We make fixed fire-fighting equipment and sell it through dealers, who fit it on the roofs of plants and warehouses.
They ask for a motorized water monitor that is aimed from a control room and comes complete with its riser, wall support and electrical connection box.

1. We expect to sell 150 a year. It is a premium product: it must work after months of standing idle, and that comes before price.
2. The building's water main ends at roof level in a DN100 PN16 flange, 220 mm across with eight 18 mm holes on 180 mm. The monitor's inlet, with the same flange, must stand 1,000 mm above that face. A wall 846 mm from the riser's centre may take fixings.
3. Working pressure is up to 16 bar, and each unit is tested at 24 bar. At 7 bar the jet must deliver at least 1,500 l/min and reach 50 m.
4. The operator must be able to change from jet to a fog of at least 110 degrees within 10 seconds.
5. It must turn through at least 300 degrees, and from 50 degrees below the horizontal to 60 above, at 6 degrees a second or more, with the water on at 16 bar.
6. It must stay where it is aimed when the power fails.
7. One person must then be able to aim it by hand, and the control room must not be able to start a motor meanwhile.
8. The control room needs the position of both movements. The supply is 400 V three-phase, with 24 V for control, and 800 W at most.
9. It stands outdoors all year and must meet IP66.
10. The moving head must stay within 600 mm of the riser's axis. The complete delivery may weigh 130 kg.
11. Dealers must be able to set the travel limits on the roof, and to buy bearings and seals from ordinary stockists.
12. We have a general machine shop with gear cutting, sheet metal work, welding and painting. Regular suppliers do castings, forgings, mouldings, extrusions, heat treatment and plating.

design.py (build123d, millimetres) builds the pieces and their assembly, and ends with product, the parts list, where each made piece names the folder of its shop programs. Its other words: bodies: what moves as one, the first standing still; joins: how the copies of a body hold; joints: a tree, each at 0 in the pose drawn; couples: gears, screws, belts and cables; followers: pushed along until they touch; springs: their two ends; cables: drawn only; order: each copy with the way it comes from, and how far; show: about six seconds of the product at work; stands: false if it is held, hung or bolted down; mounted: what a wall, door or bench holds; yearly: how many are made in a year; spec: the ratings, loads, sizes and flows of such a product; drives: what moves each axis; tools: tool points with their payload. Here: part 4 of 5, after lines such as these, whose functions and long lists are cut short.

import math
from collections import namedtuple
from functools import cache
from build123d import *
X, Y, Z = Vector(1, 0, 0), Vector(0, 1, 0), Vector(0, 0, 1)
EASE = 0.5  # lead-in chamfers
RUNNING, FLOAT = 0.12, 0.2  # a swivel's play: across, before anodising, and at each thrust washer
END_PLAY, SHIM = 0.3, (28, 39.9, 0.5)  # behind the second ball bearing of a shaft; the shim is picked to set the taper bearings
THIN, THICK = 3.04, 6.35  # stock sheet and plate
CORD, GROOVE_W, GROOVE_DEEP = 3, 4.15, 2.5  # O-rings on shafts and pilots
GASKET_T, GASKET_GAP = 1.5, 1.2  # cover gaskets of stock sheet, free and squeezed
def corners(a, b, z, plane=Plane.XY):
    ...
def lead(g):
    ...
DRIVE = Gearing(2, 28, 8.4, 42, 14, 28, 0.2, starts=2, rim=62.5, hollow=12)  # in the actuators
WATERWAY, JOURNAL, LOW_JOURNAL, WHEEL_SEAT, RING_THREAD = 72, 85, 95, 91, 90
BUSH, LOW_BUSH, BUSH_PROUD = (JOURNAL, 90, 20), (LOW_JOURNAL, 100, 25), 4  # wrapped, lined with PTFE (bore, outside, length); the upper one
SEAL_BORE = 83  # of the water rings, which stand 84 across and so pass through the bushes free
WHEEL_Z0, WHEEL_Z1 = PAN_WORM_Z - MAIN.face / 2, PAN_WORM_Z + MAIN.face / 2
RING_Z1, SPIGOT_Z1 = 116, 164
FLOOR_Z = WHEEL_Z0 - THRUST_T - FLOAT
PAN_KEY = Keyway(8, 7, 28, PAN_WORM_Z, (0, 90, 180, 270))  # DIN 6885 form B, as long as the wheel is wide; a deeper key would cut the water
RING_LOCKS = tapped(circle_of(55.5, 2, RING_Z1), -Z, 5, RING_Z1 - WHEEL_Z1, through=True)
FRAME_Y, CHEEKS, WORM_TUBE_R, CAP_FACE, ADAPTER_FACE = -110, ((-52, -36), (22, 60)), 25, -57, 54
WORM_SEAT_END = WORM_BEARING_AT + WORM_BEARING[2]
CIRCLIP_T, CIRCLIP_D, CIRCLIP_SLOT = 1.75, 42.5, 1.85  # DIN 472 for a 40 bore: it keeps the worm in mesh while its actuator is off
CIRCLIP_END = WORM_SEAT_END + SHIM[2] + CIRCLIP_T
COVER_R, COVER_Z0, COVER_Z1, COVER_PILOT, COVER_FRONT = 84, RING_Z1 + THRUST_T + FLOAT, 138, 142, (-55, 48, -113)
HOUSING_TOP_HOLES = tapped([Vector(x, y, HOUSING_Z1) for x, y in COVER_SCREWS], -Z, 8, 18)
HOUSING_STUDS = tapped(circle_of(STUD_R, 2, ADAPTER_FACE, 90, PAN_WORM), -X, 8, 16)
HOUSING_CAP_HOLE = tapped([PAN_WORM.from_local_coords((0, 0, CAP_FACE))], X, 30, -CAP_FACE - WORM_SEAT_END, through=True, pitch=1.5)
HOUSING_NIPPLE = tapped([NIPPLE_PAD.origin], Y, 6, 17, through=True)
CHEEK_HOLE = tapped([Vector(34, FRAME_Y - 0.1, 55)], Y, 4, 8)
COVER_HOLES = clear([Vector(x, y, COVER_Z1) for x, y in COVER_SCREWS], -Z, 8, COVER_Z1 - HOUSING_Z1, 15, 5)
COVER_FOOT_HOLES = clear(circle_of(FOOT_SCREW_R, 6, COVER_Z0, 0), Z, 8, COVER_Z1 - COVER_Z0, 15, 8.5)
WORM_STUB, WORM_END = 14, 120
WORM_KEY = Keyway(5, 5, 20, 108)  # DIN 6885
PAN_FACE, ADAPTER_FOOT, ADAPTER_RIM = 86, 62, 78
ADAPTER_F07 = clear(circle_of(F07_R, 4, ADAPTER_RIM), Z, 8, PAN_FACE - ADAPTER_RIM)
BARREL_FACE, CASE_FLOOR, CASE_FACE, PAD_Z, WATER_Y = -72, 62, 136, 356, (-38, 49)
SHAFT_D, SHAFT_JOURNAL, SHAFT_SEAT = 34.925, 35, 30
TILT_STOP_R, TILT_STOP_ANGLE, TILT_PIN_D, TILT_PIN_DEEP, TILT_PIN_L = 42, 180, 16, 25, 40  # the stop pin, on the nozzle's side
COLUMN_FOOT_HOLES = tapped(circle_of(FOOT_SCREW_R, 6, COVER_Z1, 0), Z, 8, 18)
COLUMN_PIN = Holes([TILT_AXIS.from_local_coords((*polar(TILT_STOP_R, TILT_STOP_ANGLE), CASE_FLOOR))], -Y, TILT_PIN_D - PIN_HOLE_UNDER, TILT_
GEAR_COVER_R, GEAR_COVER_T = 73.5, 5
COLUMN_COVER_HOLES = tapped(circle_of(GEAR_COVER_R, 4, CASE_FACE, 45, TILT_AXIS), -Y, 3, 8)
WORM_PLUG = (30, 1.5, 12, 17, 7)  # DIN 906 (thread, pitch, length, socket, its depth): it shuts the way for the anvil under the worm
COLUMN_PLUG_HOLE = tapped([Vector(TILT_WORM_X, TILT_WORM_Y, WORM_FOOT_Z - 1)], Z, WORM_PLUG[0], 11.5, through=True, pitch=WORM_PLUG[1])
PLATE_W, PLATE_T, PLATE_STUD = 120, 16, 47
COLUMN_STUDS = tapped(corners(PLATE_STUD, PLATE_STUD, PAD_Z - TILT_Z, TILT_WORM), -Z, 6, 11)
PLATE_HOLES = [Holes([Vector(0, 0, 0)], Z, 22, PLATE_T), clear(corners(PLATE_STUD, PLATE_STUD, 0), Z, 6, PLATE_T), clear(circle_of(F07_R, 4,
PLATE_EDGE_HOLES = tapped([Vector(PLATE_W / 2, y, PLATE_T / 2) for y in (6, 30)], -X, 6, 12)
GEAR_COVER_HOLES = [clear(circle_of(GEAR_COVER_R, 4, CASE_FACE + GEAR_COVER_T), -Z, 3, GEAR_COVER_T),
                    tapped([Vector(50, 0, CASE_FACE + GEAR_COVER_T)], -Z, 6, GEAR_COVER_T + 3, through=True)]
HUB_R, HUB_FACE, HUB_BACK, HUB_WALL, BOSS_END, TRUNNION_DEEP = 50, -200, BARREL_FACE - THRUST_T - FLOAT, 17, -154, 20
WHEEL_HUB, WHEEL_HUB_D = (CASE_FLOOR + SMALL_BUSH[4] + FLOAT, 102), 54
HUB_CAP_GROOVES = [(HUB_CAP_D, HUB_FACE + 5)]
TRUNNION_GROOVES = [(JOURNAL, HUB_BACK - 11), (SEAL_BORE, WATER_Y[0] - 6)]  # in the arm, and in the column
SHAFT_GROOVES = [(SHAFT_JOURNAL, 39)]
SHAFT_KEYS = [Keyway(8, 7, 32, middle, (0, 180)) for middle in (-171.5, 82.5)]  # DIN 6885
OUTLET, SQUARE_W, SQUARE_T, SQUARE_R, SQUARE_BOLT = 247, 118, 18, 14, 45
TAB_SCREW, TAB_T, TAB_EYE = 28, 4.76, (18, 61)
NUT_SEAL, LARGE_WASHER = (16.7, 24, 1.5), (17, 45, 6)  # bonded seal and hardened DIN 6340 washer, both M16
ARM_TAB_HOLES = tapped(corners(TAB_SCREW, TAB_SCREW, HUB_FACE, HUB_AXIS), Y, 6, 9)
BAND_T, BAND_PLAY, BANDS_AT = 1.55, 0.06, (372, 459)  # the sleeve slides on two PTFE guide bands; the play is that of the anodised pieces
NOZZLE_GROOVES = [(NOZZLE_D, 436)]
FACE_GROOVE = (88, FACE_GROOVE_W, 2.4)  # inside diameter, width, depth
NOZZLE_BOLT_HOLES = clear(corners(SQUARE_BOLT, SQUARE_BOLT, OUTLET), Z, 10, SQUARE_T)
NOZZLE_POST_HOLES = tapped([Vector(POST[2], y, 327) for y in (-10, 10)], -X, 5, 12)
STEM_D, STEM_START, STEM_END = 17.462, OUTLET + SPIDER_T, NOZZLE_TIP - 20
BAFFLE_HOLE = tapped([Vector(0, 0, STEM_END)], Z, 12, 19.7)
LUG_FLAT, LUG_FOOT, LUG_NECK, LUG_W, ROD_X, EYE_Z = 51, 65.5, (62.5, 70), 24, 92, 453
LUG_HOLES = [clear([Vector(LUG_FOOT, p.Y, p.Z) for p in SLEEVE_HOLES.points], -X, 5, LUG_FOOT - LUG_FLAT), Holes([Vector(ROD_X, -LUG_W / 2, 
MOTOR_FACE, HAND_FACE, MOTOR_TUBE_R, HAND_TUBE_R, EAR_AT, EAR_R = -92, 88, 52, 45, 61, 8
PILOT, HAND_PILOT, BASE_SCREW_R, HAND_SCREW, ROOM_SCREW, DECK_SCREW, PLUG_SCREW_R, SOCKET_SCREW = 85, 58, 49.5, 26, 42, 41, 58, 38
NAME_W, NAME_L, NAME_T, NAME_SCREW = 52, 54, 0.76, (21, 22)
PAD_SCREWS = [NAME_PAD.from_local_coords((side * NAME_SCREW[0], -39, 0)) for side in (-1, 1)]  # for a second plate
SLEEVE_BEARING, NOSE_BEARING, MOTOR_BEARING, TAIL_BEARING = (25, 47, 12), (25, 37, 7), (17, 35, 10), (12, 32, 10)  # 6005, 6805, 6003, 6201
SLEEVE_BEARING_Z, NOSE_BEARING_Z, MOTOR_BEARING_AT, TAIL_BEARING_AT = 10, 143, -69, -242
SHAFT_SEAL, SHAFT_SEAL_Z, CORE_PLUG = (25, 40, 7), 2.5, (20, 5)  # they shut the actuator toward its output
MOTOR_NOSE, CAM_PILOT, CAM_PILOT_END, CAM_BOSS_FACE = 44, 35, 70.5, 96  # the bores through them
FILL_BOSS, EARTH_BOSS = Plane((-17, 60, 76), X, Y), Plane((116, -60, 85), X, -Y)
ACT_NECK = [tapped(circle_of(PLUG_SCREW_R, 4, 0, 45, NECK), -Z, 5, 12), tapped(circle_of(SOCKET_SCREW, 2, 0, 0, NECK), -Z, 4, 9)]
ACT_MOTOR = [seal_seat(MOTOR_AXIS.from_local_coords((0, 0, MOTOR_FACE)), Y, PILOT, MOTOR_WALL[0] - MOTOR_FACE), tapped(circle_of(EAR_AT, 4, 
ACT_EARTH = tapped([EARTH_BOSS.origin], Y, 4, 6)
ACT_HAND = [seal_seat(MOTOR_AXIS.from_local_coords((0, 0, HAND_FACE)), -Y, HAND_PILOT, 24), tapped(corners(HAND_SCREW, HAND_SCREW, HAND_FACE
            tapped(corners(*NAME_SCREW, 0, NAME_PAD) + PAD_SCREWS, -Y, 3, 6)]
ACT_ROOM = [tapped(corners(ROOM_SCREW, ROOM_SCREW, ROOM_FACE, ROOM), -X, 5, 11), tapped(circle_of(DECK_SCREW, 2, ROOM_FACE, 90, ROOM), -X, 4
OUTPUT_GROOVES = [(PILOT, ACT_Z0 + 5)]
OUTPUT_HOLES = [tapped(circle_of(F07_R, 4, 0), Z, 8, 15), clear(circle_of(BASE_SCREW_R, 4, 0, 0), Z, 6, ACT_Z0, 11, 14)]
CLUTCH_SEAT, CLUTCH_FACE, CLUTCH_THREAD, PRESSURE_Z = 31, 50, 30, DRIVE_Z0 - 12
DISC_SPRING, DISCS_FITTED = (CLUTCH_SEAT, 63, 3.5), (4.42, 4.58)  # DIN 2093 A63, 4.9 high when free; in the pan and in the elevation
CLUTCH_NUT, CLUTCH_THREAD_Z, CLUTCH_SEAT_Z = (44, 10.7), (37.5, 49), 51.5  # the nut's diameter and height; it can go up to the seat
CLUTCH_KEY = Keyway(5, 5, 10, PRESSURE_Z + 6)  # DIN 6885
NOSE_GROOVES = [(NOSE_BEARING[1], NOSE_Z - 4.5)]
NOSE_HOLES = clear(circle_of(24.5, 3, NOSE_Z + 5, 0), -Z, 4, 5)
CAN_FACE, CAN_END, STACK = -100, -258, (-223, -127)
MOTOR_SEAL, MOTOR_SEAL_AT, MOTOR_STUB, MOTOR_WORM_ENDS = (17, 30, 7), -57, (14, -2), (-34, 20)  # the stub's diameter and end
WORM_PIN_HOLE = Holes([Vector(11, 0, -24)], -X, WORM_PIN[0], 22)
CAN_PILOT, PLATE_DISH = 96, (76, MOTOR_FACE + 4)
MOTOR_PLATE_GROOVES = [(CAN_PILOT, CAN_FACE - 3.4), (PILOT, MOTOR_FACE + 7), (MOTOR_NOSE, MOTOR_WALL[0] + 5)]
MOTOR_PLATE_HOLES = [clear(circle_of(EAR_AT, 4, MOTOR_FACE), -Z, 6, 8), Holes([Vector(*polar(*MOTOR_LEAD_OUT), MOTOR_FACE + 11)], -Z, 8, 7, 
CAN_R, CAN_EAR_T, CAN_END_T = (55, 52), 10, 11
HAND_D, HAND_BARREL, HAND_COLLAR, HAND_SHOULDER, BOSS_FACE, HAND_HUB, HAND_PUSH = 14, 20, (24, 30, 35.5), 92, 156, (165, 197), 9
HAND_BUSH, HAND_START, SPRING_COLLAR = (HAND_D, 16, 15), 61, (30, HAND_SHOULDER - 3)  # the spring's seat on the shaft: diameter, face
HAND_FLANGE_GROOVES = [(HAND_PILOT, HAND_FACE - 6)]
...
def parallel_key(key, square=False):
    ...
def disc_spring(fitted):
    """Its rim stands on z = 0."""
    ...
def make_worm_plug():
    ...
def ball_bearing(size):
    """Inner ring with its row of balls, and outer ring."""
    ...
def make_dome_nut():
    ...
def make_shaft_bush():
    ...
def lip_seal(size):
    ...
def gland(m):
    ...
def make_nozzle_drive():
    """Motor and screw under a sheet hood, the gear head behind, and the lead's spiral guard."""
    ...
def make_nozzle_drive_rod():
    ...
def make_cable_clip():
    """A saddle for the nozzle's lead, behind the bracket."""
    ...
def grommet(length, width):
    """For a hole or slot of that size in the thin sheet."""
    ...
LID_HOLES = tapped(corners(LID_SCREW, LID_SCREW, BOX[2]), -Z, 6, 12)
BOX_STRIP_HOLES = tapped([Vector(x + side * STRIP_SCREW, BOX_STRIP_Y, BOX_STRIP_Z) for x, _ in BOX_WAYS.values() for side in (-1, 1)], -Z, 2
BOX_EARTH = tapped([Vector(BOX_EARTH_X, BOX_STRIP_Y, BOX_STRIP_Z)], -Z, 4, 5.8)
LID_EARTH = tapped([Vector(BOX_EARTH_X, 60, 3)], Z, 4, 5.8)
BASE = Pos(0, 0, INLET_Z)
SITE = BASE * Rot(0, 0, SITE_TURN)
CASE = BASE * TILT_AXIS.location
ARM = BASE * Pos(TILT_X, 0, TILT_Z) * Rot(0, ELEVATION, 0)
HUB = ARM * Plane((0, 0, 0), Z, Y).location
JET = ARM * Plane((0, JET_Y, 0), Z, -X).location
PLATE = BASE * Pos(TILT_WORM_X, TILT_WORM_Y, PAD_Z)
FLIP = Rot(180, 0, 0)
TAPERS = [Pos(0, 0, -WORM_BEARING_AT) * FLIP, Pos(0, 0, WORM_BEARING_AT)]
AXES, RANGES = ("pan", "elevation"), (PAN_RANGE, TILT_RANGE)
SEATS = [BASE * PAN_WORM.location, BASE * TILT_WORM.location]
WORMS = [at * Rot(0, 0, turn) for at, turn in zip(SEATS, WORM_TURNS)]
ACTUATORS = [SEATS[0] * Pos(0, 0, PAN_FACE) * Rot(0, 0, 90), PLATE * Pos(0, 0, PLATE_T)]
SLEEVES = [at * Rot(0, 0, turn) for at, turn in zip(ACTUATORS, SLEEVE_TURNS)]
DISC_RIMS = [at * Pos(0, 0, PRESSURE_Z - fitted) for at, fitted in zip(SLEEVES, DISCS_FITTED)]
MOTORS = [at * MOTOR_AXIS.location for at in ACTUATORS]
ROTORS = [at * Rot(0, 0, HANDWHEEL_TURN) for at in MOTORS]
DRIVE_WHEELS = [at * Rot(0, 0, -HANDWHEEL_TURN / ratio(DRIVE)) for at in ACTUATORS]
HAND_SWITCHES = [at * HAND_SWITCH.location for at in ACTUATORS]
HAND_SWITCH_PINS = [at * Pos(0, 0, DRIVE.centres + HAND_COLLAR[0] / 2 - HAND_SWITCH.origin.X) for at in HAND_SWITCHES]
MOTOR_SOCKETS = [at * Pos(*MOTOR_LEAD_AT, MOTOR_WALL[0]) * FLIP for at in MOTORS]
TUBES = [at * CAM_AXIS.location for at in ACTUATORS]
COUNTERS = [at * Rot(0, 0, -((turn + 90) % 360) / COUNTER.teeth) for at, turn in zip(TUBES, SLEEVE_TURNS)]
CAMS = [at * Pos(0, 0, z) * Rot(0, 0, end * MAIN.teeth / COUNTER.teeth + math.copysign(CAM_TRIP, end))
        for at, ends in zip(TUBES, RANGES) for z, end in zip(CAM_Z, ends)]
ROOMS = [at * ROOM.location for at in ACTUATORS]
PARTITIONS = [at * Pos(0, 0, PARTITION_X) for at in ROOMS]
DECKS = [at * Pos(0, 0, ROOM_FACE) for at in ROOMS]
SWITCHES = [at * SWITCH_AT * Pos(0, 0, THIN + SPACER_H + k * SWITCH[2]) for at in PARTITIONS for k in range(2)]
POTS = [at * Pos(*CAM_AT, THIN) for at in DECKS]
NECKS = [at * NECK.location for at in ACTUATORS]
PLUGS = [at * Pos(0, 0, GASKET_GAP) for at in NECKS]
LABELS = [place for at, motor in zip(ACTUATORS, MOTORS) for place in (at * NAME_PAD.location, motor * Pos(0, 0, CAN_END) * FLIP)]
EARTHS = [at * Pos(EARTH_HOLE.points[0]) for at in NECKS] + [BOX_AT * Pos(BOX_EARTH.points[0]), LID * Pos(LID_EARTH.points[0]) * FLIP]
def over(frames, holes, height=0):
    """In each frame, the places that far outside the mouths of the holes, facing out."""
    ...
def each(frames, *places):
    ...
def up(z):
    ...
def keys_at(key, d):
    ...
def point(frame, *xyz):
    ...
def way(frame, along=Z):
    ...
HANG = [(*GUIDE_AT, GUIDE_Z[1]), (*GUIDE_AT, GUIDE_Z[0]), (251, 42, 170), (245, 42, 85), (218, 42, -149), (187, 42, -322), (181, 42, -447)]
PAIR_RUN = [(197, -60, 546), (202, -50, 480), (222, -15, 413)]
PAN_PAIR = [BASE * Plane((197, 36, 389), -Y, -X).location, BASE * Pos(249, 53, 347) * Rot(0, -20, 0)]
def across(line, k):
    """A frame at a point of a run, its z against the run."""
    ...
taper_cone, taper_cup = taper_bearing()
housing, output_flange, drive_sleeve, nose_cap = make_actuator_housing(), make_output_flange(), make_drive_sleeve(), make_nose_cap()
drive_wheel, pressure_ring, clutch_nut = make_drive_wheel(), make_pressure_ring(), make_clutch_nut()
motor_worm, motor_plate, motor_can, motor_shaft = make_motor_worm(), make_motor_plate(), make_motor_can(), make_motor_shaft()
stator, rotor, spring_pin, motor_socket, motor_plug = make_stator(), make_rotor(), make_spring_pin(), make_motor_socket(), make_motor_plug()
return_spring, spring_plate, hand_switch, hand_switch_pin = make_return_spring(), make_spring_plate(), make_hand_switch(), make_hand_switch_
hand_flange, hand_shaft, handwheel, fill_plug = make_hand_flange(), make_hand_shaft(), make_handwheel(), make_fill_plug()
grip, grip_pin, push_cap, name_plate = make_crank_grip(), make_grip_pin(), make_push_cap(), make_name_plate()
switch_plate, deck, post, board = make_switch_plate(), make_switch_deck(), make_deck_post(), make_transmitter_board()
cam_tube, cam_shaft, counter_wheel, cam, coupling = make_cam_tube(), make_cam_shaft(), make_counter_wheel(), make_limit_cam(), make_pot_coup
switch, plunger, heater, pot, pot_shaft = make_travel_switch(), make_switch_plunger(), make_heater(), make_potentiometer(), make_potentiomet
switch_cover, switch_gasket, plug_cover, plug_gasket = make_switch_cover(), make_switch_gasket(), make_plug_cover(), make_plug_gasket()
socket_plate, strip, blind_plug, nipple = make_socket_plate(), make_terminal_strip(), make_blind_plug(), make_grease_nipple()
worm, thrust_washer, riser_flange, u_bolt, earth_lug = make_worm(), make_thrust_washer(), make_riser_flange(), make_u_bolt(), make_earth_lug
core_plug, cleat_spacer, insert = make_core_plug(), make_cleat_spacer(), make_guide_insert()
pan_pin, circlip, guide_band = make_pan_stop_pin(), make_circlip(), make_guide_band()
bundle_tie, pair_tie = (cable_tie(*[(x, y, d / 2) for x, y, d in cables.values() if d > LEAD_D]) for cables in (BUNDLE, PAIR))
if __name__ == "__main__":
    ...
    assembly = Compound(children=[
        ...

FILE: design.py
        *[BASE * at * parallel_key(PAN_KEY, square=True) for at in keys_at(PAN_KEY, WHEEL_SEAT)],  # Pan key
        BASE * make_pan_wheel(),  # Pan wheel-1
        BASE * make_retaining_ring(),  # Retaining ring-1
        *[at * set_screw(5, 16) for at in over([BASE], RING_LOCKS, -1)],  # Ring set screw
        BASE * make_pan_housing(),  # Pan housing-1
        BASE * up(FLOOR_Z) * FLIP * wrapped_bush(LOW_BUSH),  # Lower bush-1
        BASE * up(FLOOR_Z) * make_lower_thrust_washer(),  # Lower thrust washer-1
        *[at * button_screw(4, 6) for at in over([BASE], CHEEK_HOLE)],  # Cheek screw
        *[at * wrapped_bush(BUSH) for at in (BASE * up(COVER_Z1 + BUSH_PROUD) * FLIP, CASE * up(BARREL_FACE))],  # Swivel bush
        *[at * FLIP * thrust_washer for at in (BASE * up(COVER_Z0), CASE * up(BARREL_FACE - FLOAT))],  # Thrust washer
        BASE * make_pan_cover(),  # Pan cover-1
        *[at * cap_screw(8, 25) for at in over([BASE], COVER_HOLES, -COVER_HOLES.sink)],  # Pan cover screw
        *[at * cap_screw(8, 25) for at in over([BASE], COVER_FOOT_HOLES, -COVER_FOOT_HOLES.sink)],  # Column screw
        *[at * nipple for at in over([BASE], HOUSING_NIPPLE) + over([CASE], GEAR_COVER_HOLES[1])],  # Grease nipple
        SEATS[0] * make_worm_cap(),  # Worm cap-1
        *[at * worm for at in WORMS],  # Worm
        *[at * parallel_key(WORM_KEY) for at in each(WORMS, *keys_at(WORM_KEY, WORM_STUB))],  # Worm key

        *[at * taper_cone for at in each(SEATS, *TAPERS)],  # Taper bearing cone
        *[at * taper_cup for at in each(SEATS, *TAPERS)],  # Taper bearing cup
        *[at * up(WORM_SEAT_END) * ring(*SHIM) for at in SEATS],  # Bearing shim
        *[at * up(CIRCLIP_END - CIRCLIP_T) * circlip for at in SEATS],  # Bearing circlip
        SEATS[0] * make_pan_adapter(),  # Pan adapter-1
        *[at * stud(8, 30) for at in over([BASE], HOUSING_STUDS, 16)],  # Pan stud
        *[at * nut(8) for at in over([BASE], HOUSING_STUDS, ADAPTER_FOOT - ADAPTER_FACE)],  # Pan stud nut
        *[at * cap_screw(8, 20) for at in over(SEATS[:1], ADAPTER_F07) + over([PLATE], PLATE_HOLES[2], -PLATE_HOLES[2].sink)],  # Actuator screw

        BASE * make_column(),  # Column-1
        CASE * up(CASE_FLOOR) * make_shaft_bush(),  # Shaft bush-1
        *[at * dowel(TILT_PIN_D, TILT_PIN_L) for at in over([BASE], COLUMN_PIN, -TILT_PIN_DEEP)],  # Elevation stop pin
        over([BASE], COLUMN_PLUG_HOLE, 1)[0] * make_worm_plug(),  # Worm plug-1
        SEATS[1] * make_bearing_spacer(),  # Bearing spacer-1
        PLATE * make_adapter_plate(),  # Adapter plate-1
        *[at * stud(6, 35) for at in over([BASE], COLUMN_STUDS, 25.5)],  # Plate stud
        *[at * nut(6) for at in over([BASE], COLUMN_STUDS, PLATE_T)],  # Plate nut
        CASE * make_gear_cover(),  # Gear cover-1
        *[at * cap_screw(3, 12) for at in over([BASE], COLUMN_COVER_HOLES, GEAR_COVER_T)],  # Gear cover screw
        BASE * make_cable_bracket(),  # Cable bracket-1
        *[at * hex_bolt(6, 12) for at in over([PLATE], PLATE_EDGE_HOLES, BRACKET_T)],  # Bracket bolt
        BASE * Pos(*GUIDE_AT) * make_cable_guide(),  # Cable guide-1
        *[at * insert for at in over([BASE * Pos(*GUIDE_AT)], GUIDE_HOLES)],  # Guide insert
        *[at * button_screw(5, 10) for at in over([BASE * Pos(*GUIDE_AT)], GUIDE_HOLES, BRACKET_T)],  # Guide screw
        BASE * CLIP.location * make_cable_clip(),  # Cable clip-1
        BASE * CLIP.location * up(-BRACKET_T) * FLIP * button_screw(5, 12),  # Clip screw-1
        BASE * CLIP.location * up(2) * nut(5),  # Clip nut-1
        *[at * pair_tie for at in (across(PAIR_RUN, 0), across(PAIR_RUN, 2), *PAN_PAIR)],  # Pair tie
        *[at * bundle_tie for at in (*[across(HANG, k) for k in (3, 4, 5)], BASE * Pos(*HANG[0]) * up(4))],  # Bundle tie

        ARM * make_arm(),  # Outlet arm-1
        HUB * make_trunnion(),  # Trunnion-1
        HUB * up(TRUNNION_GROOVES[0][1]) * o_ring(JOURNAL),  # Arm ring-1
        HUB * up(TRUNNION_GROOVES[1][1]) * o_ring(SEAL_BORE),  # Trunnion ring-1
        HUB * make_pivot_shaft(),  # Pivot shaft-1
        *[HUB * up(z) * o_ring(d) for d, z in SHAFT_GROOVES],  # Shaft ring
        *[HUB * at * parallel_key(key) for key in SHAFT_KEYS for at in keys_at(key, SHAFT_SEAT)],  # Shaft key
        HUB * make_hub_cap(),  # Hub cap-1
        *[HUB * up(z) * o_ring(d) for d, z in HUB_CAP_GROOVES],  # Hub ring
        HUB * up(HUB_FACE) * FLIP * ring(*NUT_SEAL),  # Nut seal-1
        HUB * up(HUB_FACE - NUT_SEAL[2]) * FLIP * make_dome_nut(),  # Dome nut-1
        HUB * make_elevation_wheel(),  # Elevation wheel-1
        HUB * up(WHEEL_HUB[1]) * ring(*LARGE_WASHER),  # Wheel washer-1
        HUB * up(WHEEL_HUB[1] + LARGE_WASHER[2]) * lock_nut(16),  # Wheel nut-1
        ARM * Plane((0, HUB_FACE, 0), X, -Y).location * make_lifting_tab(),  # Lifting tab-1
        *[at * button_screw(6, 12) for at in over([ARM], ARM_TAB_HOLES, TAB_T)[2:]],  # Tab screw

        JET * make_nozzle_body(),  # Nozzle body-1
        JET * up(OUTLET + FACE_GROOVE[2] / 2) * o_ring(FACE_GROOVE[0] + 2 * GROOVE_DEEP),  # Outlet ring-1
        *[at * FLIP * hex_bolt(10, 50) for at in over([JET], NOZZLE_BOLT_HOLES, -SQUARE_T)],  # Outlet bolt
        *[at * ring(*WASHER[10]) for at in over([JET], NOZZLE_BOLT_HOLES, SQUARE_T)],  # Outlet washer
        *[at * nut(10) for at in over([JET], NOZZLE_BOLT_HOLES, SQUARE_T + WASHER[10][2])],  # Outlet nut
        JET * up(OUTLET) * make_spider(),  # Spider-1
        JET * make_stem(),  # Stem-1
        JET * up(OUTLET) * FLIP * lock_nut(12),  # Stem nut-1
        JET * make_baffle(),  # Baffle-1
        *[JET * up(z) * o_ring(d) for d, z in NOZZLE_GROOVES],  # Sleeve ring
        *[JET * up(z + FLOAT / 2) * guide_band for z in BANDS_AT],  # Guide band
        JET * make_pattern_sleeve(),  # Pattern sleeve-1
        JET * make_bumper(),  # Bumper-1
        JET * make_sleeve_lug(),  # Sleeve lug-1
        *[at * button_screw(5, 20) for at in over([JET], LUG_HOLES[0])],  # Lug screw
        JET * make_nozzle_drive(),  # Nozzle drive-1
        JET * make_nozzle_drive_rod(),  # Nozzle drive rod-1
        *[at * cap_screw(5, 50) for at in over([JET], NOZZLE_POST_HOLES, 40)],  # Nozzle drive screw
        *[at * hex_bolt(6, 45) for at in over([JET], LUG_HOLES[1], 5)],  # Rod bolt
        *[at * FLIP * lock_nut(6) for at in over([JET], LUG_HOLES[1], -LUG_W - 5)],  # Rod nut

        *[at * housing for at in ACTUATORS],  # Actuator housing
        *[at * FILL_BOSS.location * ring(*FILL_RING) for at in ACTUATORS],  # Fill plug ring
        *[at * FILL_BOSS.location * up(FILL_RING[2]) * fill_plug for at in ACTUATORS],  # Fill plug
        *[at * button_screw(4, 5) for at in over(ACTUATORS, ACT_EARTH)],  # Bonding screw
        *[at * Plane(p, z_dir=Y).location * button_screw(3, 5) for at in ACTUATORS for p in PAD_SCREWS],  # Pad screw
        *[at * output_flange for at in ACTUATORS],  # Output flange
        *[at * up(z) * o_ring(d) for at in ACTUATORS for d, z in OUTPUT_GROOVES],  # Output ring
        *[at * up(SHAFT_SEAL_Z) * lip_seal(SHAFT_SEAL) for at in ACTUATORS],  # Shaft seal
        *[at * cap_screw(6, 20) for at in over(ACTUATORS, OUTPUT_HOLES[1], -OUTPUT_HOLES[1].sink)],  # Output screw
        *[at * drive_sleeve for at in SLEEVES],  # Drive sleeve
        *[at * drive_wheel for at in DRIVE_WHEELS],  # Drive wheel
        *[at * parallel_key(CLUTCH_KEY) for at in each(SLEEVES, *keys_at(CLUTCH_KEY, CLUTCH_SEAT))],  # Clutch key
        *[at * pressure_ring for at in SLEEVES],  # Pressure ring
        *[at * disc_spring(DISCS_FITTED[0]) for at in (DISC_RIMS[0], DISC_RIMS[0] * FLIP)],  # Pan disc spring
        *[at * disc_spring(DISCS_FITTED[1]) for at in (DISC_RIMS[1], DISC_RIMS[1] * FLIP)],  # Elevation disc spring
        *[at * up(-fitted) * FLIP * clutch_nut for at, fitted in zip(DISC_RIMS, DISCS_FITTED)],  # Clutch nut
        *[at * up(NOSE_BEARING_Z + NOSE_BEARING[2] - EASE) * core_plug for at in SLEEVES],  # Core plug
        *[at * up(SLEEVE_BEARING_Z) * ball_bearing(SLEEVE_BEARING)[0] for at in ACTUATORS],  # Sleeve bearing inner
        *[at * up(SLEEVE_BEARING_Z) * ball_bearing(SLEEVE_BEARING)[1] for at in ACTUATORS],  # Sleeve bearing outer
        *[at * up(NOSE_BEARING_Z) * ball_bearing(NOSE_BEARING)[0] for at in ACTUATORS],  # Nose bearing inner
        *[at * up(NOSE_BEARING_Z) * ball_bearing(NOSE_BEARING)[1] for at in ACTUATORS],  # Nose bearing outer
        *[at * nose_cap for at in ACTUATORS],  # Nose cap
        *[at * up(z) * o_ring(d) for at in ACTUATORS for d, z in NOSE_GROOVES],  # Nose ring
        *[at * cap_screw(4, 12) for at in over(ACTUATORS, NOSE_HOLES)],  # Nose screw
        *[at * motor_worm for at in ROTORS],  # Motor worm
        *[at * spring_pin for at in over(ROTORS, WORM_PIN_HOLE, -1)],  # Worm pin
        *[at * up(MOTOR_BEARING_AT) * ball_bearing(MOTOR_BEARING)[0] for at in MOTORS],  # Worm bearing inner
        *[at * up(MOTOR_BEARING_AT) * ball_bearing(MOTOR_BEARING)[1] for at in MOTORS],  # Worm bearing outer
        *[at * up(TAIL_BEARING_AT) * ball_bearing(TAIL_BEARING)[0] for at in MOTORS],  # Tail bearing inner
        *[at * up(TAIL_BEARING_AT) * ball_bearing(TAIL_BEARING)[1] for at in MOTORS],  # Tail bearing outer
        *[at * motor_plate for at in MOTORS],  # Motor plate
        *[at * up(MOTOR_PLATE_GROOVES[0][1]) * o_ring(CAN_PILOT) for at in MOTORS],  # Can ring
        *[at * up(MOTOR_PLATE_GROOVES[1][1]) * o_ring(PILOT) for at in MOTORS],  # Motor plate ring
        *[at * up(MOTOR_PLATE_GROOVES[2][1]) * o_ring(MOTOR_NOSE) for at in MOTORS],  # Wall ring
        *[at * up(MOTOR_SEAL_AT) * lip_seal(MOTOR_SEAL) for at in MOTORS],  # Motor seal
        *[at * grommet(MOTOR_PLATE_HOLES[1].d, MOTOR_PLATE_HOLES[1].d) for at in over(MOTORS, MOTOR_PLATE_HOLES[1], -MOTOR_PLATE_HOLES[1].depth)],  # Motor grommet
        *[at * stator for at in MOTORS],  # Motor stator
        *[at * rotor for at in ROTORS],  # Motor rotor
        *[at * motor_shaft for at in ROTORS],  # Motor shaft
        *[at * motor_socket for at in MOTOR_SOCKETS],  # Motor socket
        *[at * motor_plug for at in MOTOR_SOCKETS],  # Motor plug
        *[at * motor_can for at in MOTORS],  # Motor can
        *[at * cap_screw(6, 30) for at in over(ACTUATORS, ACT_MOTOR[1], MOTOR_FACE - CAN_FACE + CAN_EAR_T)],  # Can screw
        *[at * hand_flange for at in MOTORS],  # Hand flange
        *[at * up(z) * o_ring(d) for at in MOTORS for d, z in HAND_FLANGE_GROOVES],  # Hand flange ring
        *[at * cap_screw(6, 20) for at in over(ACTUATORS, ACT_HAND[1], HAND_FLANGE_HOLES.depth)],  # Hand flange screw
        *[at * hand_shaft for at in ROTORS],  # Hand shaft
        *[at * up(z) * o_ring(d) for at in ROTORS for d, z in HAND_GROOVES],  # Hand shaft ring
        *[at * up(z) * wrapped_bush(HAND_BUSH) for at in MOTORS for z in (HAND_SHOULDER, BOSS_FACE - HAND_BUSH[2])],  # Hand bush
        *[at * up(HAND_START) * return_spring for at in MOTORS],  # Return spring
        *[at * up(HAND_START - THIN) * spring_plate for at in MOTORS],  # Spring plate
        *[at * cap_screw(4, 10) for at in over(MOTORS, SPRING_PLATE_HOLES, THIN)],  # Spring plate screw
        *[at * hand_switch for at in HAND_SWITCHES],  # Interlock switch
        *[at * hand_switch_pin for at in HAND_SWITCH_PINS],  # Interlock plunger
        *[at * parallel_key(HAND_KEY) for at in each(ROTORS, *keys_at(HAND_KEY, HAND_SEAT))],  # Handwheel key
        *[at * handwheel for at in ROTORS],  # Handwheel
        *[at * up(HAND_HUB[1]) * ring(*HAND_WASHER) for at in ROTORS],  # Handwheel washer
        *[at * push_cap for at in ROTORS],  # Push cap
        *[at * grip for at in over(ROTORS, HANDWHEEL_HOLES[1])],  # Crank grip
        *[at * grip_pin for at in over(ROTORS, HANDWHEEL_HOLES[1])],  # Grip screw
        *[at * switch_plate for at in PARTITIONS],  # Switch plate
        *[at * Pos(*p, THIN) * post for at in PARTITIONS for p in POSTS],  # Deck post
        *[at * Pos(*p) * FLIP * cap_screw(4, 10) for at in PARTITIONS for p in POSTS],  # Switch plate screw
        *[at * deck for at in DECKS],  # Switch deck
        *[at * Pos(*DECK_WIRE_HOLE[:2]) * grommet(DECK_WIRE_HOLE[2], DECK_WIRE_HOLE[2]) for at in DECKS],  # Deck grommet
        *[at * Pos(*p, THIN) * cap_screw(4, 10) for at in DECKS for p in POSTS],  # Post screw
        *[at * cap_screw(4, 10) for at in over(ACTUATORS, ACT_ROOM[1], THIN)],  # Deck screw
        *[at * cam_tube for at in TUBES],  # Cam tube
        *[at * up(z) * o_ring(d) for at in TUBES for d, z in CAM_TUBE_GROOVES],  # Cam tube ring
        *[at * up(CAM_TUBE_ENDS[0] + CAM_RING_SEAT[1] - CAM_RING[1] / 2) * cord_ring(*CAM_RING) for at in TUBES],  # Cam shaft ring
        *[at * up(PARTITION_X + THIN) * nut(12, 6) for at in TUBES],  # Cam tube nut
        *[at * cam_shaft for at in COUNTERS],  # Cam shaft
        *[at * counter_wheel for at in COUNTERS],  # Counter wheel
        *[at * set_screw(3, 4) for at in over(COUNTERS, COUNTER_HOLE, CAM_SHAFT_D / 2 - CAM_FLAT[0] + 4 - 7.5)],  # Counter set screw
        *[at * cam for at in CAMS],  # Limit cam
        *[over([at], CAM_HOLES[k % 2], CAM_SHAFT_D / 2 + 6 - CAM_R)[0] * set_screw(3, 6) for k, at in enumerate(CAMS)],  # Cam set screw
        *[at * coupling for at in COUNTERS],  # Pot coupling
        *[at * set_screw(3, 4) for at in over(COUNTERS, COUPLING_HOLES, CAM_SHAFT_D / 2 + 4 - 7.5)],  # Coupling set screw
        *[at * switch for at in SWITCHES],  # Travel switch
        *[at * plunger for at in SWITCHES],  # Switch plunger
        *[at * FLIP * ring(3.2, 6, SPACER_H) for at in over(PARTITIONS, PARTITION_HOLES[0], -THIN)],  # Switch spacer
        *[at * FLIP * cap_screw(3, 30) for at in over(PARTITIONS, PARTITION_HOLES[0], -THIN - SPACER_H - 2 * SWITCH[2])],  # Switch screw
        *[at * Pos(*HEATER_AT, THIN) * heater for at in PARTITIONS],  # Heater resistor
        *[at * FLIP * cap_screw(2.5, 5) for at in over(PARTITIONS, PARTITION_HOLES[1], -THIN - 1.6)],  # Heater screw
        *[at * pot for at in POTS],  # Potentiometer
        *[at * pot_shaft for at in POTS],  # Potentiometer shaft
        *[at * up(-THIN) * FLIP * nut(10, 5) for at in POTS],  # Potentiometer nut
        *[at * ring(3.2, 6, SPACER_H) for at in over(DECKS, DECK_HOLES)],  # Board spacer
        *[at * up(-SPACER_H) * FLIP * board for at in DECKS],  # Transmitter board
        *[at * cap_screw(3, 12) for at in over(DECKS, DECK_HOLES, SPACER_H + BOARD[2])],  # Board screw
        *[at * up((GASKET_GAP - GASKET_T) / 2) * switch_gasket for at in DECKS],  # Switch gasket
        *[at * up(GASKET_GAP) * switch_cover for at in DECKS],  # Switch cover
        *[at * cap_screw(5, 16) for at in over(ACTUATORS, ACT_ROOM[0], GASKET_GAP + SWITCH_COVER_RIM)],  # Switch cover screw
        *[at * socket_plate for at in NECKS],  # Socket plate
        *[at * cap_screw(4, 10) for at in over(ACTUATORS, ACT_NECK[1], THIN)],  # Socket screw
        *[at * grommet(*SOCKET_SLOT) for at in NECKS],  # Socket grommet
        *[at * ring(*LOCK_WASHER) for at in EARTHS],  # Earth lock washer
        *[at * up(LOCK_WASHER[2]) * earth_lug for at in EARTHS],  # Earth lug
        *[at * up(LOCK_WASHER[2] + EARTH_LUG_T) * cap_screw(4, 10) for at in EARTHS[:2]],  # Earth screw
        *[at * up(-THIN) * FLIP * lock_nut(4) for at in EARTHS[:2]],  # Earth nut
        *[at * Pos(0, y, THIN) * strip for at in NECKS for y in (STRIP_Y, -STRIP_Y)],  # Terminal strip
        *[at * FLIP * cap_screw(2.5, 10) for at in over(NECKS, SOCKET_HOLES, -THIN - 6.4)],  # Strip screw
        *[at * up((GASKET_GAP - GASKET_T) / 2) * plug_gasket for at in NECKS],  # Plug gasket
        *[at * plug_cover for at in PLUGS],  # Plug cover
        *[at * cap_screw(5, 20) for at in over(ACTUATORS, ACT_NECK[0], GASKET_GAP + PLUG_RIM)],  # Plug cover screw
        *[at * blind_plug for at in over(PLUGS, PLUG_ENTRIES[0])],  # Blind plug
        *[at * gland(25) for at in over(PLUGS, PLUG_ENTRIES[1])],  # Power gland
        *[at * gland(20) for at in over(PLUGS, PLUG_ENTRIES[2])],  # Signal gland
        *[at * name_plate for at in LABELS],  # Rating plate
        *[at * Pos(p) * button_screw(3, 6) for at in LABELS for p in corners(*NAME_SCREW, NAME_T)],  # Rating plate screw
    ])


# ================================================================ the product
A356, ALU, SHEET_ALU, STEEL, INOX, BRONZE, BRASS, EPDM = ("aluminium A356", "aluminium 6061-T6", "aluminium 5052-H32", "mild steel S235", "stainless steel 316",
                                                          "phosphor bronze", "brass C360", "rubber EPDM")
# The foundry delivers the A356 castings hardened to T6, which is no step in this shop
RED, GREY, BLACK = "#b3161c paint", "#6d7278 paint", "#17181a paint"
MADE = {
    (A356, RED): ["Inlet spigot", "Pan housing", "Column", "Outlet arm", "Actuator housing", "Motor can", "Switch cover", "Plug cover"],
    (A356, BLACK): ["Nozzle body", "Handwheel"],
    (ALU, RED): ["Pan cover", "Worm cap", "Pan adapter", "Adapter plate", "Gear cover", "Output flange", "Nose cap", "Motor plate", "Hand flange"],
    (ALU, "black anodised"): ["Pattern sleeve"],
    ("aluminium 7075-T6", BLACK): ["Sleeve lug"],
    (ALU, "aluminium"): ["Bearing spacer", "Deck post", "Pot coupling", "Limit cam"],
    (SHEET_ALU, "aluminium"): ["Switch plate", "Switch deck", "Socket plate"],
    (SHEET_ALU, BLACK): ["Rating plate"],
    (SHEET_ALU, "white paint"): ["Name tag"],
    (STEEL, RED): ["Riser", "Lifting tab"],
    (STEEL, GREY): ["Channel", "Wall plate", "Cleat", "Cleat spacer", "Strut", "Strut plate", "Box rail"],
    ("structural steel S355", "#3f4347 paint"): ["Cable bracket"],
    ("alloy steel 42CrMo4", "blackened steel"): ["Drive sleeve", "Pressure ring", "Motor shaft"],
    ("alloy steel 42CrMo4", "polished steel"): ["Worm", "Motor worm"],
    ("alloy steel 42CrMo4", "zinc steel"): ["Pan stop pin"],
    (INOX, "stainless steel"): ["Retaining ring", "Trunnion", "Pivot shaft", "Spider", "Stem", "Baffle", "Hand shaft", "Cam shaft", "Spring plate"],
    ("stainless steel 304", "stainless steel"): ["Return spring"],
    (INOX, RED): ["Hub cap"],
    ("PTFE", "black plastic"): ["Lower thrust washer", "Thrust washer"],
    (BRONZE, "bronze"): ["Pan wheel", "Elevation wheel", "Drive wheel"],
    (BRASS, "brass"): ["Counter wheel", "Cam tube"],
    ("acetal (POM)", "white plastic"): ["Cable guide"],
    ("acetal (POM)", "black plastic"): ["Crank grip"],
    (ALU, "#1f6fd0 paint"): ["Push cap"],
    (EPDM, "black rubber"): ["Bumper", "Flange gasket", "Switch gasket", "Plug gasket"],
    ("FR4", "green"): ["Transmitter board"],
}
STANDARD = {
    "ISO4017 M10x80": ["Cleat bolt"], "ISO4017 M16x70": ["Flange bolt"], "ISO4017 M6x12": ["Bracket bolt"], "ISO4017 M10x50": ["Outlet bolt"], "ISO4017 M6x45": ["Rod bolt"],
    "ISO4032 M5": ["Clip nut"], "ISO4032 M6": ["Plate nut"], "ISO4032 M8": ["Pan stud nut"], "ISO4032 M10": ["Cleat nut", "U-bolt nut", "Outlet nut"],
    "ISO10511 M4": ["Earth nut"], "ISO7040 M6": ["Rod nut"], "ISO7040 M12": ["Stem nut"], "ISO7040 M16": ["Wheel nut"],
    "ISO4032 M12": ["Anchor nut"], "ISO4032 M16": ["Flange nut"], "ISO4035 M12": ["Cam tube nut"], "ISO4035 M10x0.75": ["Potentiometer nut"], "DIN1587 M16": ["Dome nut"],
    "ISO7089 M10": ["U-bolt washer", "Outlet washer"], "ISO7089 M12": ["Anchor washer"], "ISO7089 M16": ["Flange washer"],
    "ROD M8x30": ["Pan stud"], "ROD M6x35": ["Plate stud"],
    "ISO7380 M3x5": ["Pad screw"], "ISO7380 M3x6": ["Rating plate screw"], "ISO7380 M4x5": ["Bonding screw"], "ISO7380 M4x6": ["Cheek screw"],
    "ISO7380 M5x10": ["Guide screw"], "ISO7380 M5x12": ["Clip screw"], "ISO7380 M5x20": ["Lug screw"],
    "ISO7380 M6x12": ["Tab screw"], "ISO7380 M6x20": ["Lid screw"],
    "ISO4026 M3x4": ["Counter set screw", "Coupling set screw"], "ISO4026 M3x6": ["Cam set screw"], "ISO4026 M5x16": ["Ring set screw"],
    "ISO4762 M2.5x5": ["Heater screw"], "ISO4762 M2.5x10": ["Strip screw"], "ISO4762 M2.5x12": ["Box strip screw"],
    "ISO4762 M3x12": ["Gear cover screw", "Board screw"], "ISO4762 M3x30": ["Switch screw"],
    "ISO4762 M4x6": ["Box earth screw"], "ISO4762 M4x10": ["Switch plate screw", "Post screw", "Deck screw", "Socket screw", "Earth screw", "Spring plate screw"],
    "ISO4762 M4x12": ["Nose screw"], "ISO4762 M5x16": ["Switch cover screw"], "ISO4762 M5x20": ["Plug cover screw"], "ISO4762 M5x50": ["Nozzle drive screw"],
    "ISO4762 M6x20": ["Output screw", "Hand flange screw"], "ISO4762 M6x30": ["Can screw"], "ISO4762 M8x20": ["Actuator screw"], "ISO4762 M8x25": ["Pan cover screw", "Column screw"],
    "ORING 6x1.5": ["Cam shaft ring"], "ORING 9x3": ["Hand shaft ring"], "ORING 30x3": ["Shaft ring", "Cam tube ring"], "ORING 32x3": ["Nose ring"],
    "ORING 39x3": ["Wall ring"], "ORING 43x3": ["Hub ring"], "ORING 53x3": ["Hand flange ring"], "ORING 75x3": ["Sleeve ring"], "ORING 88x3": ["Outlet ring"],
    "ORING 78x3": ["Pan water ring", "Trunnion ring"], "ORING 80x3": ["Arm ring", "Output ring", "Motor plate ring"], "ORING 91x3": ["Can ring"], "ORING 97x3": ["Dust ring"],
    "BEARING 6005": ["Sleeve bearing inner", "Sleeve bearing outer"], "BEARING 6805": ["Nose bearing inner", "Nose bearing outer"],
    "BEARING 6003": ["Worm bearing inner", "Worm bearing outer"], "BEARING 6201": ["Tail bearing inner", "Tail bearing outer"],
}
PAINTED_OVER = ["Dome nut", "Tab screw", "Pan cover screw", "Pan stud", "Pan stud nut", "Actuator screw", "Can screw", "Hand flange screw", "Switch cover screw",
                "Plug cover screw", "Nose screw", "Output screw", "Gear cover screw", "Plate stud", "Plate nut", "Bracket bolt", "Pad screw", "Bonding screw", "Cheek screw"]


def thread(male, d, pitch, start, end):
    return {"male": male, "d": d, "pitch": pitch, "from": list(start), "to": list(end)}


def axial(male, d, pitch, z0, z1):
    return thread(male, d, pitch, (0, 0, z0), (0, 0, z1))


def threads_of(*sets):
    return [thread(False, h.d, h.pitch, p, p + h.along * h.thread) for h in sets for p in h.points]


def unit(name, material, finish, grams, threads=()):
    return {"bought": name, "material": material, "finish": finish, "grams": grams, **({"threads": list(threads)} if threads else {})}


def gland_unit(m):
    cable, grams = {16: ("5 to 9", 27), 20: ("7 to 13", 45), 25: ("10 to 17", 73)}[m]
    return unit(f"nickel-plated cable gland M{m} x 1.5 for {cable} mm, IP68", "brass", "nickel-plated", grams, [axial(True, m, 1.5, 0, -GLAND_THREAD)])

def key_unit(key, material="steel C45"):
    return unit(f"feather key DIN 6885 form A, {key.width} x {key.height} x {key.length}", material, "steel", round(key.width * key.height * key.length / 135, 1))


def bush_unit(size, grams):
    return unit("wrapped composite bush {} x {} x {}".format(*size), "mild steel strip with sintered bronze and PTFE lining", "tin-plated steel", grams)


MOTOR_NAME = "frameless three-phase motor 400 V 0.18 kW 880 rpm with thermostat, short-time duty, stack 90 x 96, bore 20"
INTERLOCK_NAME = "oil-tight gearbox switch M16 x 1.5, plunger, normally open, 24 V 5 A, tabs 6.3"
LINEAR_NAME = "linear actuator 24 V 3 A, 1500 N, 4 mm/s, stroke 25, self-locking, end switches, IP67"
SWITCH_NAME, TAPER_NAME = "snap-action microswitch V3, plunger, 5 A 250 V, tabs 4.8", "tapered roller bearing 30203 (17 x 40 x 13.25)"
POT_NAME, BOX_NAME = "precision potentiometer 5k linear, 300 degrees, shaft 6.35, bush M10 x 0.75", "steel junction box 400 x 400 x 150, IP66, with screwed lid"
LOCK_NAME = "rotary cam switch 20 A, 3 poles, for a 22 hole, handle with padlock in the off position, IP66"
STRIP_UNIT = unit("terminal strip, 8 poles, 2.5 mm2, 450 V, 24 A", "PA6", "white plastic", 16)
UNITS = {
    "Riser flange": unit("slip-on flange EN 1092-1 DN100 PN16", STEEL, RED, 4900),
    "U-bolt": unit("U-bolt M10 for 4 inch pipe, zinc plated", "steel", "zinc steel", 225,
                   [thread(True, U_ROD, 1.5, (-U_LEG, y, 0), (U_THREAD - U_LEG, y, 0)) for y in (-U_R, U_R)]),
    "Wall anchor": unit("wedge anchor bolt M12 x 100", "steel", "zinc steel", 85, [axial(True, 12, 1.75, 0, -40)]),
    "Junction box": unit(BOX_NAME, "steel DC01", "#d9dbdc paint", 5200, threads_of(LID_HOLES, BOX_STRIP_HOLES, BOX_EARTH)),
    "Box lid": unit(BOX_NAME, "steel DC01", "#d9dbdc paint", 2200, threads_of(LID_EARTH)),
    "Box terminal strip": STRIP_UNIT, "Terminal strip": STRIP_UNIT,
    "Lock switch": unit(LOCK_NAME, "PA6", "black plastic", 110, [axial(True, LOCK_NECK[0], 1.5, 0, LOCK_NECK[1])]),
    "Lock switch front": unit(LOCK_NAME, "PA6", "red plastic", 50, [axial(False, LOCK_NECK[0], 1.5, 0, LOCK_NECK[1] + 1)]),
    **{f"Box gland M{m}": gland_unit(m) for m in GLAND}, "Power gland": gland_unit(25), "Signal gland": gland_unit(20),
    **{f"Gland nut M{m}": unit(f"brass lock nut M{m} x 1.5", "brass", "nickel-plated", round(m * m / 100), [axial(False, m, 1.5, 0, 3)]) for m in GLAND},
    "Blind plug": unit("blind plug M20 x 1.5, IP68", "brass", RED, 22, [axial(True, 20, 1.5, 0, -GLAND_THREAD)]),
    "Worm key": key_unit(WORM_KEY), "Shaft key": key_unit(SHAFT_KEYS[0], INOX), "Clutch key": key_unit(CLUTCH_KEY), "Handwheel key": key_unit(HAND_KEY, INOX),
    "Pan key": unit("feather key DIN 6885 form B, 8 x 7 x 20", "steel C45", "steel", 8.8),
    "Elevation stop pin": unit(f"hardened dowel pin {TILT_PIN_D} m6 x {TILT_PIN_L}, stainless C1, ISO 8734", "stainless steel 420", "ground steel", 62),
    "Lower bush": bush_unit(LOW_BUSH, 148), "Swivel bush": bush_unit(BUSH, 106), "Hand bush": bush_unit(HAND_BUSH, 5.3),
    "Guide band": {**unit("split guide ring 80 x 76.9 x 9.5, carbon-filled PTFE", "PTFE", "black plastic", 7.5), "flexible": True},
    "Bearing circlip": {**unit("bore circlip DIN 472 40 x 1.75, groove 42.5 x 1.85", "spring steel", "blackened spring steel", 5), "flexible": True},
    **{name: unit(f"disc spring DIN 2093 A, 63 x 31 x 3.5, fitted at {newtons} N", "spring steel 51CrV4", "blackened steel", 65)
       for name, newtons in (("Pan disc spring", 7300), ("Elevation disc spring", 5000))},
    "Clutch nut": unit("self-locking slotted nut GUK M30 x 1.5", "steel", "zinc steel", 55, [axial(False, CLUTCH_THREAD, 1.5, 0, CLUTCH_NUT[1])]),
    "Worm pin": unit("slotted spring pin ISO 8752 4 x 20, heavy duty, 11.24 kN", "spring steel", "oiled spring steel", 1.2),
    "Interlock switch": unit(INTERLOCK_NAME, "brass", "nickel-plated", 42, [axial(True, 16, 1.5, 0, -9)]),
    "Interlock plunger": unit(INTERLOCK_NAME, "hardened steel", "hardened steel", 3),
    "Fill plug": unit("screw plug DIN908 M12x1.5, steel, hexagon socket 6", STEEL, RED, 13.4, [axial(True, 12, 1.5, 0, -12)]),
    "Worm plug": unit("taper screw plug DIN906 M30x1.5, steel, hexagon socket 17", STEEL, RED, 47.5, [axial(True, *WORM_PLUG[:2], 0, -WORM_PLUG[2])]),
    "Fill plug ring": unit("flat sealing ring DIN 7603 12 x 15.5 x 1.5, aluminium, for M12", "aluminium", RED, 0.3),
    "Motor seal": unit("rotary shaft seal 17 x 30 x 7, type A, nbr", "rubber NBR", "black rubber", 7.4),
    "Bearing shim": unit("shim ring 28 x 40 x 0.5, steel, DIN 988", "steel", "steel", 2.5),
    "Shaft seal": unit("rotary shaft seal 25 x 40 x 7, type A, nbr", "rubber NBR", "black rubber", 8),
    "Guide insert": {"bought": "INSERT M5x5"},
    "Core plug": unit("core plug 20, DIN 443", "steel", "zinc steel", 4),
    "Wheel washer": unit("heavy washer DIN 6340 M16, 45 x 6, hardened", "hardened steel", "blackened steel", 64),
    "Sealing washer": unit("sealing washer 10.5 x 20 x 2, stainless with a bonded EPDM face", INOX, "stainless steel", 2.5),
    "Grease nipple": unit("straight grease nipple, DIN 71412, thread M6", "steel", RED, 2.5, [axial(True, 6, 1, 0, -5.5)]),
    "Taper bearing cone": unit(TAPER_NAME, "bearing steel 100Cr6", "ground steel", 50), "Taper bearing cup": unit(TAPER_NAME, "bearing steel 100Cr6", "ground steel", 25),
    "Shaft bush": unit("flanged composite bush 35 x 39 x 16, flange 47", "steel with PTFE lining", "steel", 36),
    "Nut seal": unit("bonded seal ring M16, stainless with NBR lip", "stainless steel 316 with rubber NBR lip", RED, 2),
    "Cable clip": unit("nylon cable clip for 6 mm, fixing hole M5", "PA6", "black plastic", 1),
    **{name: {**unit("UV-proof cable tie, 4.8 wide", "PA6", "black plastic", 1), "flexible": True} for name in ("Pair tie", "Bundle tie")},
    "Nozzle drive": unit(LINEAR_NAME, A356, BLACK, 950), "Nozzle drive rod": unit(LINEAR_NAME, INOX, BLACK, 150),
    "Motor stator": unit(MOTOR_NAME, "steel", "steel", 3000), "Motor rotor": unit(MOTOR_NAME, "steel", "steel", 1380),
    "Motor socket": unit("keyed panel connector M12 x 1, 6 poles, 630 V 8 A, with leads", "PA6", "black plastic", 8, [axial(True, 12, 1, 0, -MOTOR_SOCKET_L)]),
    "Motor plug": unit("keyed push-in cable connector, 6 poles, 630 V 8 A", "PA6", "black plastic", 5),
    "Handwheel washer": unit("penny washer 8.4 x 30 x 1.5, stainless", INOX, "stainless steel", 8),
    "Grip screw": unit("shoulder screw 8 x 60, M6, ISO 7379, 12.9", "steel", "zinc steel", 31, [axial(True, 6, 1, 0, -11)]),
    "Travel switch": unit(SWITCH_NAME, "pbt", "black plastic", 6.1), "Switch plunger": unit(SWITCH_NAME, "pbt", "red plastic", 0.1),
    "Heater resistor": unit("aluminium-housed anti-condensation resistor 120 ohm, 24 V 5 W", "aluminium", "gold anodised aluminium", 3),
    "Potentiometer": unit(POT_NAME, "brass", "blue plastic", 14, [axial(True, 10, 0.75, 0, -THIN - POT[2])]), "Potentiometer shaft": unit(POT_NAME, INOX, "stainless steel", 6),
    **dict.fromkeys(("Deck grommet", "Motor grommet"), unit("rubber grommet for an 8 hole in 3 sheet", EPDM, "black rubber", 0.4)),
    "Socket grommet": unit("oval rubber grommet for a 34 x 10 slot in 3 sheet", EPDM, "black rubber", 1.3),
    "Earth lug": unit("crimp ring terminal M4, 1.5 mm2, tinned", "copper", "tin", 0.7),
    "Earth lock washer": unit("serrated lock washer DIN 6798 A 4.3", "spring steel", "zinc steel", 0.1),
    **dict.fromkeys(("Board spacer", "Switch spacer"), unit("round spacer M3 x 6, bore 3.2, outside 6, nylon", "PA6", "white plastic", 0.14)),
}
THREADS = {
    "Inlet spigot": [axial(True, RING_THREAD, 2, WHEEL_Z1 + 3, RING_Z1 - 1)], "Retaining ring": [axial(False, RING_THREAD, 2, WHEEL_Z1, RING_Z1)] + threads_of(RING_LOCKS),
    "Worm cap": [axial(True, 30, 1.5, CAP_FACE + 3, CAP_FACE + 8)], "Pan housing": threads_of(HOUSING_CAP_HOLE, HOUSING_TOP_HOLES, HOUSING_STUDS, HOUSING_NIPPLE, CHEEK_HOLE),
    "Stem": [axial(True, 12, 1.75, OUTLET - 18, STEM_START - 3.5), axial(True, 12, 1.75, STEM_END + 3.5, STEM_END + 17)], "Baffle": threads_of(BAFFLE_HOLE),
    "Column": threads_of(COLUMN_PLUG_HOLE, COLUMN_FOOT_HOLES, COLUMN_COVER_HOLES, COLUMN_STUDS),
    "Hand shaft": [axial(True, 8, 1.25, HAND_SEAT_END + 2.5, HAND_SEAT_END + 12)], "Push cap": threads_of(BUTTON_HOLE),
    "Drive sleeve": [axial(True, CLUTCH_THREAD, 1.5, *CLUTCH_THREAD_Z)],
}
PIECES = {name: {"folder": name.lower().replace(" ", "_").replace("-", "_"), "material": material, "finish": finish, **({"threads": THREADS[name]} if name in THREADS else {})}
          for (material, finish), names in MADE.items() for name in names}
PIECES.update({name: {"bought": size, **({} if size.startswith(("ORING", "BEARING")) else {"finish": RED if name in PAINTED_OVER else "stainless steel"})}
               for size, names in STANDARD.items() for name in names})
PIECES.update(UNITS)


def c(name, *numbers):
    return [f"{name}-{n}" for n in numbers or [1]]


def all_of(name, count):
    return c(name, *range(1, count + 1))


def of(a, name, count=1):
    """The copies in actuator a."""
    return c(name, *range(a * count + 1, (a + 1) * count + 1))


def put(copies, frame=BASE, along=Z, travel=60, **more):
    return {"put": copies, "from": way(frame, along), "travel": travel, **more}


def singly(copies, *how):
    return [put([name], *how) for name in copies]


def led(copies, frame, *moves):
    """Put in by several moves, given from its place outward."""
    return {"put": copies, "path": [way(frame, move) for move in moves]}


def group(name, steps, *how, **more):
    return [{"group": name, "steps": steps}, put(["@" + name], *how, **more)]


def copies_in(steps):
    return [name for step in steps for name in (copies_in(step["steps"]) if "group" in step else step["put"]) if name[0] != "@"]


def pair(a, name):
    return of(a, f"{name} inner") + of(a, f"{name} outer")


def tapers(n):
    return c("Taper bearing cone", n) + c("Taper bearing cup", n)


def disc_springs(a):
    return all_of(f"{AXES[a].capitalize()} disc spring", 2)


def switch_unit_steps(a):
    at = ROOMS[a]
    return [
        {"put": of(a, "Cam tube")}, put(of(a, "Cam tube ring"), at, Z, 45), put(of(a, "Cam shaft ring"), at, -Z, 10), put(of(a, "Switch plate"), at, Z, 20),
        put(of(a, "Cam tube nut"), at, Z, 15), put(of(a, "Cam shaft"), at, -Z, 195), put(of(a, "Switch spacer", 2), at, Z, 15),
        put(of(a, "Counter wheel"), at, -Z, 25), put(of(a, "Counter set screw"), COUNTERS[a], X, 12),
        *[step for k in range(2) for step in (put([of(a, "Limit cam", 2)[k]], at, Z, 110),
                                                   put([of(a, "Cam set screw", 2)[k]], CAMS[2 * a + k], -CAM_HOLES[k].along, 10))],
        *[put([of(a, "Travel switch", 2)[k], of(a, "Switch plunger", 2)[k]], at, X, 70) for k in range(2)], put(of(a, "Switch screw", 2), at, Z, 30),
        put(of(a, "Heater resistor"), at, Z, 30), put(of(a, "Heater screw", 2), at, Z, 15), put(of(a, "Pot coupling"), at, Z, 25),
        put(of(a, "Deck post", 3), at, Z, 30), put(of(a, "Switch plate screw", 3), at, -Z, 15),
        *group(f"{AXES[a]} deck", [
            {"put": of(a, "Switch deck")}, put(of(a, "Deck grommet"), at, Z, 15),
            put(of(a, "Potentiometer") + of(a, "Potentiometer shaft"), at, Z, 35), put(of(a, "Potentiometer nut"), at, -Z, 25),
            put(of(a, "Board spacer", 4), at, -Z, 10), put(of(a, "Transmitter board"), at, -Z, 30), put(of(a, "Board screw", 4), at, -Z, 20)], at, Z, 40),
        put(of(a, "Post screw", 3), at, Z, 15), put(of(a, "Coupling set screw", 2), COUNTERS[a], X, 8)]


def sleeve_steps(a):
    at = SLEEVES[a]
    return [{"put": of(a, "Drive sleeve")}, put(of(a, "Core plug"), at, Z, 10), put(of(a, "Drive wheel"), at, -Z, 90), put(of(a, "Clutch key"), at, X, 20),
            *singly(of(a, "Pressure ring") + disc_springs(a) + of(a, "Clutch nut"), at, -Z, 75),
            put(pair(a, "Sleeve bearing"), at, -Z, 25), put(pair(a, "Nose bearing"), at, Z, 15)]


def motor_steps(a):
    at, name = ROTORS[a], AXES[a]
    return [
        {"put": of(a, "Motor can")}, put(of(a, "Motor stator"), at, Z, 130),
        *group(f"{name} armature", [{"put": of(a, "Motor shaft")}, put(of(a, "Motor rotor"), at, -Z, 130), put(pair(a, "Tail bearing"), at, -Z, 15),
                                    put(pair(a, "Worm bearing"), at, Z, 75)], at, Z, 150),
        *group(f"{name} motor plate", [{"put": of(a, "Motor plate")}, put(of(a, "Can ring"), at, -Z, 15), put(of(a, "Motor plate ring"), at, Z, 40),
                                       *[put(of(a, part), at, Z, 15) for part in ("Wall ring", "Motor seal")], put(of(a, "Motor grommet"), at, -Z, 30)], at, Z, 110),
        put(of(a, "Motor worm"), at, Z, 40), put(of(a, "Worm pin"), at, X, 30)]


def handwheel_steps(a):
    at = ROTORS[a]
    return [
        {"put": of(a, "Hand flange")}, put(of(a, "Hand flange ring"), at, -Z, 25), *[put([bush], at, side, 40) for bush, side in zip(of(a, "Hand bush", 2), (-Z, Z))],
        *group(f"{AXES[a]} hand shaft", [{"put": of(a, "Hand shaft")}, put(of(a, "Hand shaft ring"), at, Z, 90)], at, -Z, 150),
        put(of(a, "Return spring"), at, -Z, 70), put(of(a, "Spring plate"), at, -Z, 45), put(of(a, "Spring plate screw", 2), at, -Z, 15), put(of(a, "Handwheel key"), at, X, 15),
        put(of(a, "Handwheel"), at, Z, 50), put(of(a, "Handwheel washer"), at, Z, 20), put(of(a, "Push cap"), at, Z, 20),
        put(of(a, "Crank grip"), at, Z, 20), put(of(a, "Grip screw"), at, Z, 85)]


def actuator_steps(a):
    at, motor, name = ACTUATORS[a], MOTORS[a], AXES[a]
    return [
        {"put": of(a, "Actuator housing")},
        *group(f"{name} nose", [{"put": of(a, "Nose cap")}, put(of(a, "Nose ring"), at, -Z, 15)], at, Z, 20), put(of(a, "Nose screw", 3), at, Z, 20),
        *group(f"{name} sleeve", sleeve_steps(a), at, -Z, 140),
        *group(f"{name} output", [{"put": of(a, "Output flange")}, put(of(a, "Output ring"), at, Z, 15), put(of(a, "Shaft seal"), at, Z, 35)], at, -Z, 45),
        put(of(a, "Output screw", 4), at, -Z, 45),
        *group(f"{name} handwheel", handwheel_steps(a), motor, Z, 75), *singly(of(a, "Hand flange screw", 4), motor, Z, 25),
        put(of(a, "Interlock switch") + of(a, "Interlock plunger"), at, X, 170), put(of(a, "Motor socket"), motor, -Z, 55),
        *group(f"{name} switch unit", switch_unit_steps(a), at, X, 230), put(of(a, "Deck screw", 2), at, X, 15),
        put(of(a, "Motor plug"), motor, -Z, 45),
        *group(f"{name} motor", motor_steps(a), motor, -Z, 120, lead=lead(DRIVE), at=point(motor, 0, 0, 0)), put(of(a, "Can screw", 4), motor, -Z, 40),
        put(of(a, "Fill plug ring"), at, Y, 10), put(of(a, "Fill plug"), at, Y, 20), put(of(a, "Pad screw", 2), at, Y, 10), put(of(a, "Bonding screw"), at, -Y, 10),
        put(of(a, "Switch gasket"), at, X, 25), put(of(a, "Switch cover"), at, X, 30), put(of(a, "Switch cover screw", 4), at, X, 35),
        *group(f"{name} socket", [{"put": of(a, "Socket plate")}, *[put(of(a, part), at, Z, 15) for part in ("Socket grommet", "Earth lock washer", "Earth lug", "Earth screw")],
                                  put(of(a, "Earth nut"), at, -Z, 12)], at, Z, 12),
        put(of(a, "Socket screw", 2), at, Z, 15),
        put(of(a, "Terminal strip", 2), at, Z, 20), put(of(a, "Strip screw", 4), at, Z, 25),
        put(of(a, "Plug gasket"), at, Z, 25), put(of(a, "Plug cover"), at, Z, 30), *singly(of(a, "Plug cover screw", 4), at, Z, 20.5),
        put(of(a, "Blind plug") + of(a, "Power gland") + of(a, "Signal gland"), at, -Y, 20),
        *[step for k in range(2) for step in (put([of(a, "Rating plate", 2)[k]], LABELS[2 * a + k], Z, 10), put(of(2 * a + k, "Rating plate screw", 4), LABELS[2 * a + k], Z, 12))]]


def strut_steps(n, side):
    return group(f"strut {n}", [{"put": c("Strut", n)}, put(c("Cleat", n), SITE, -side, 20), put(c("Strut plate", n), SITE, Y, 20)], SITE, side, 30)
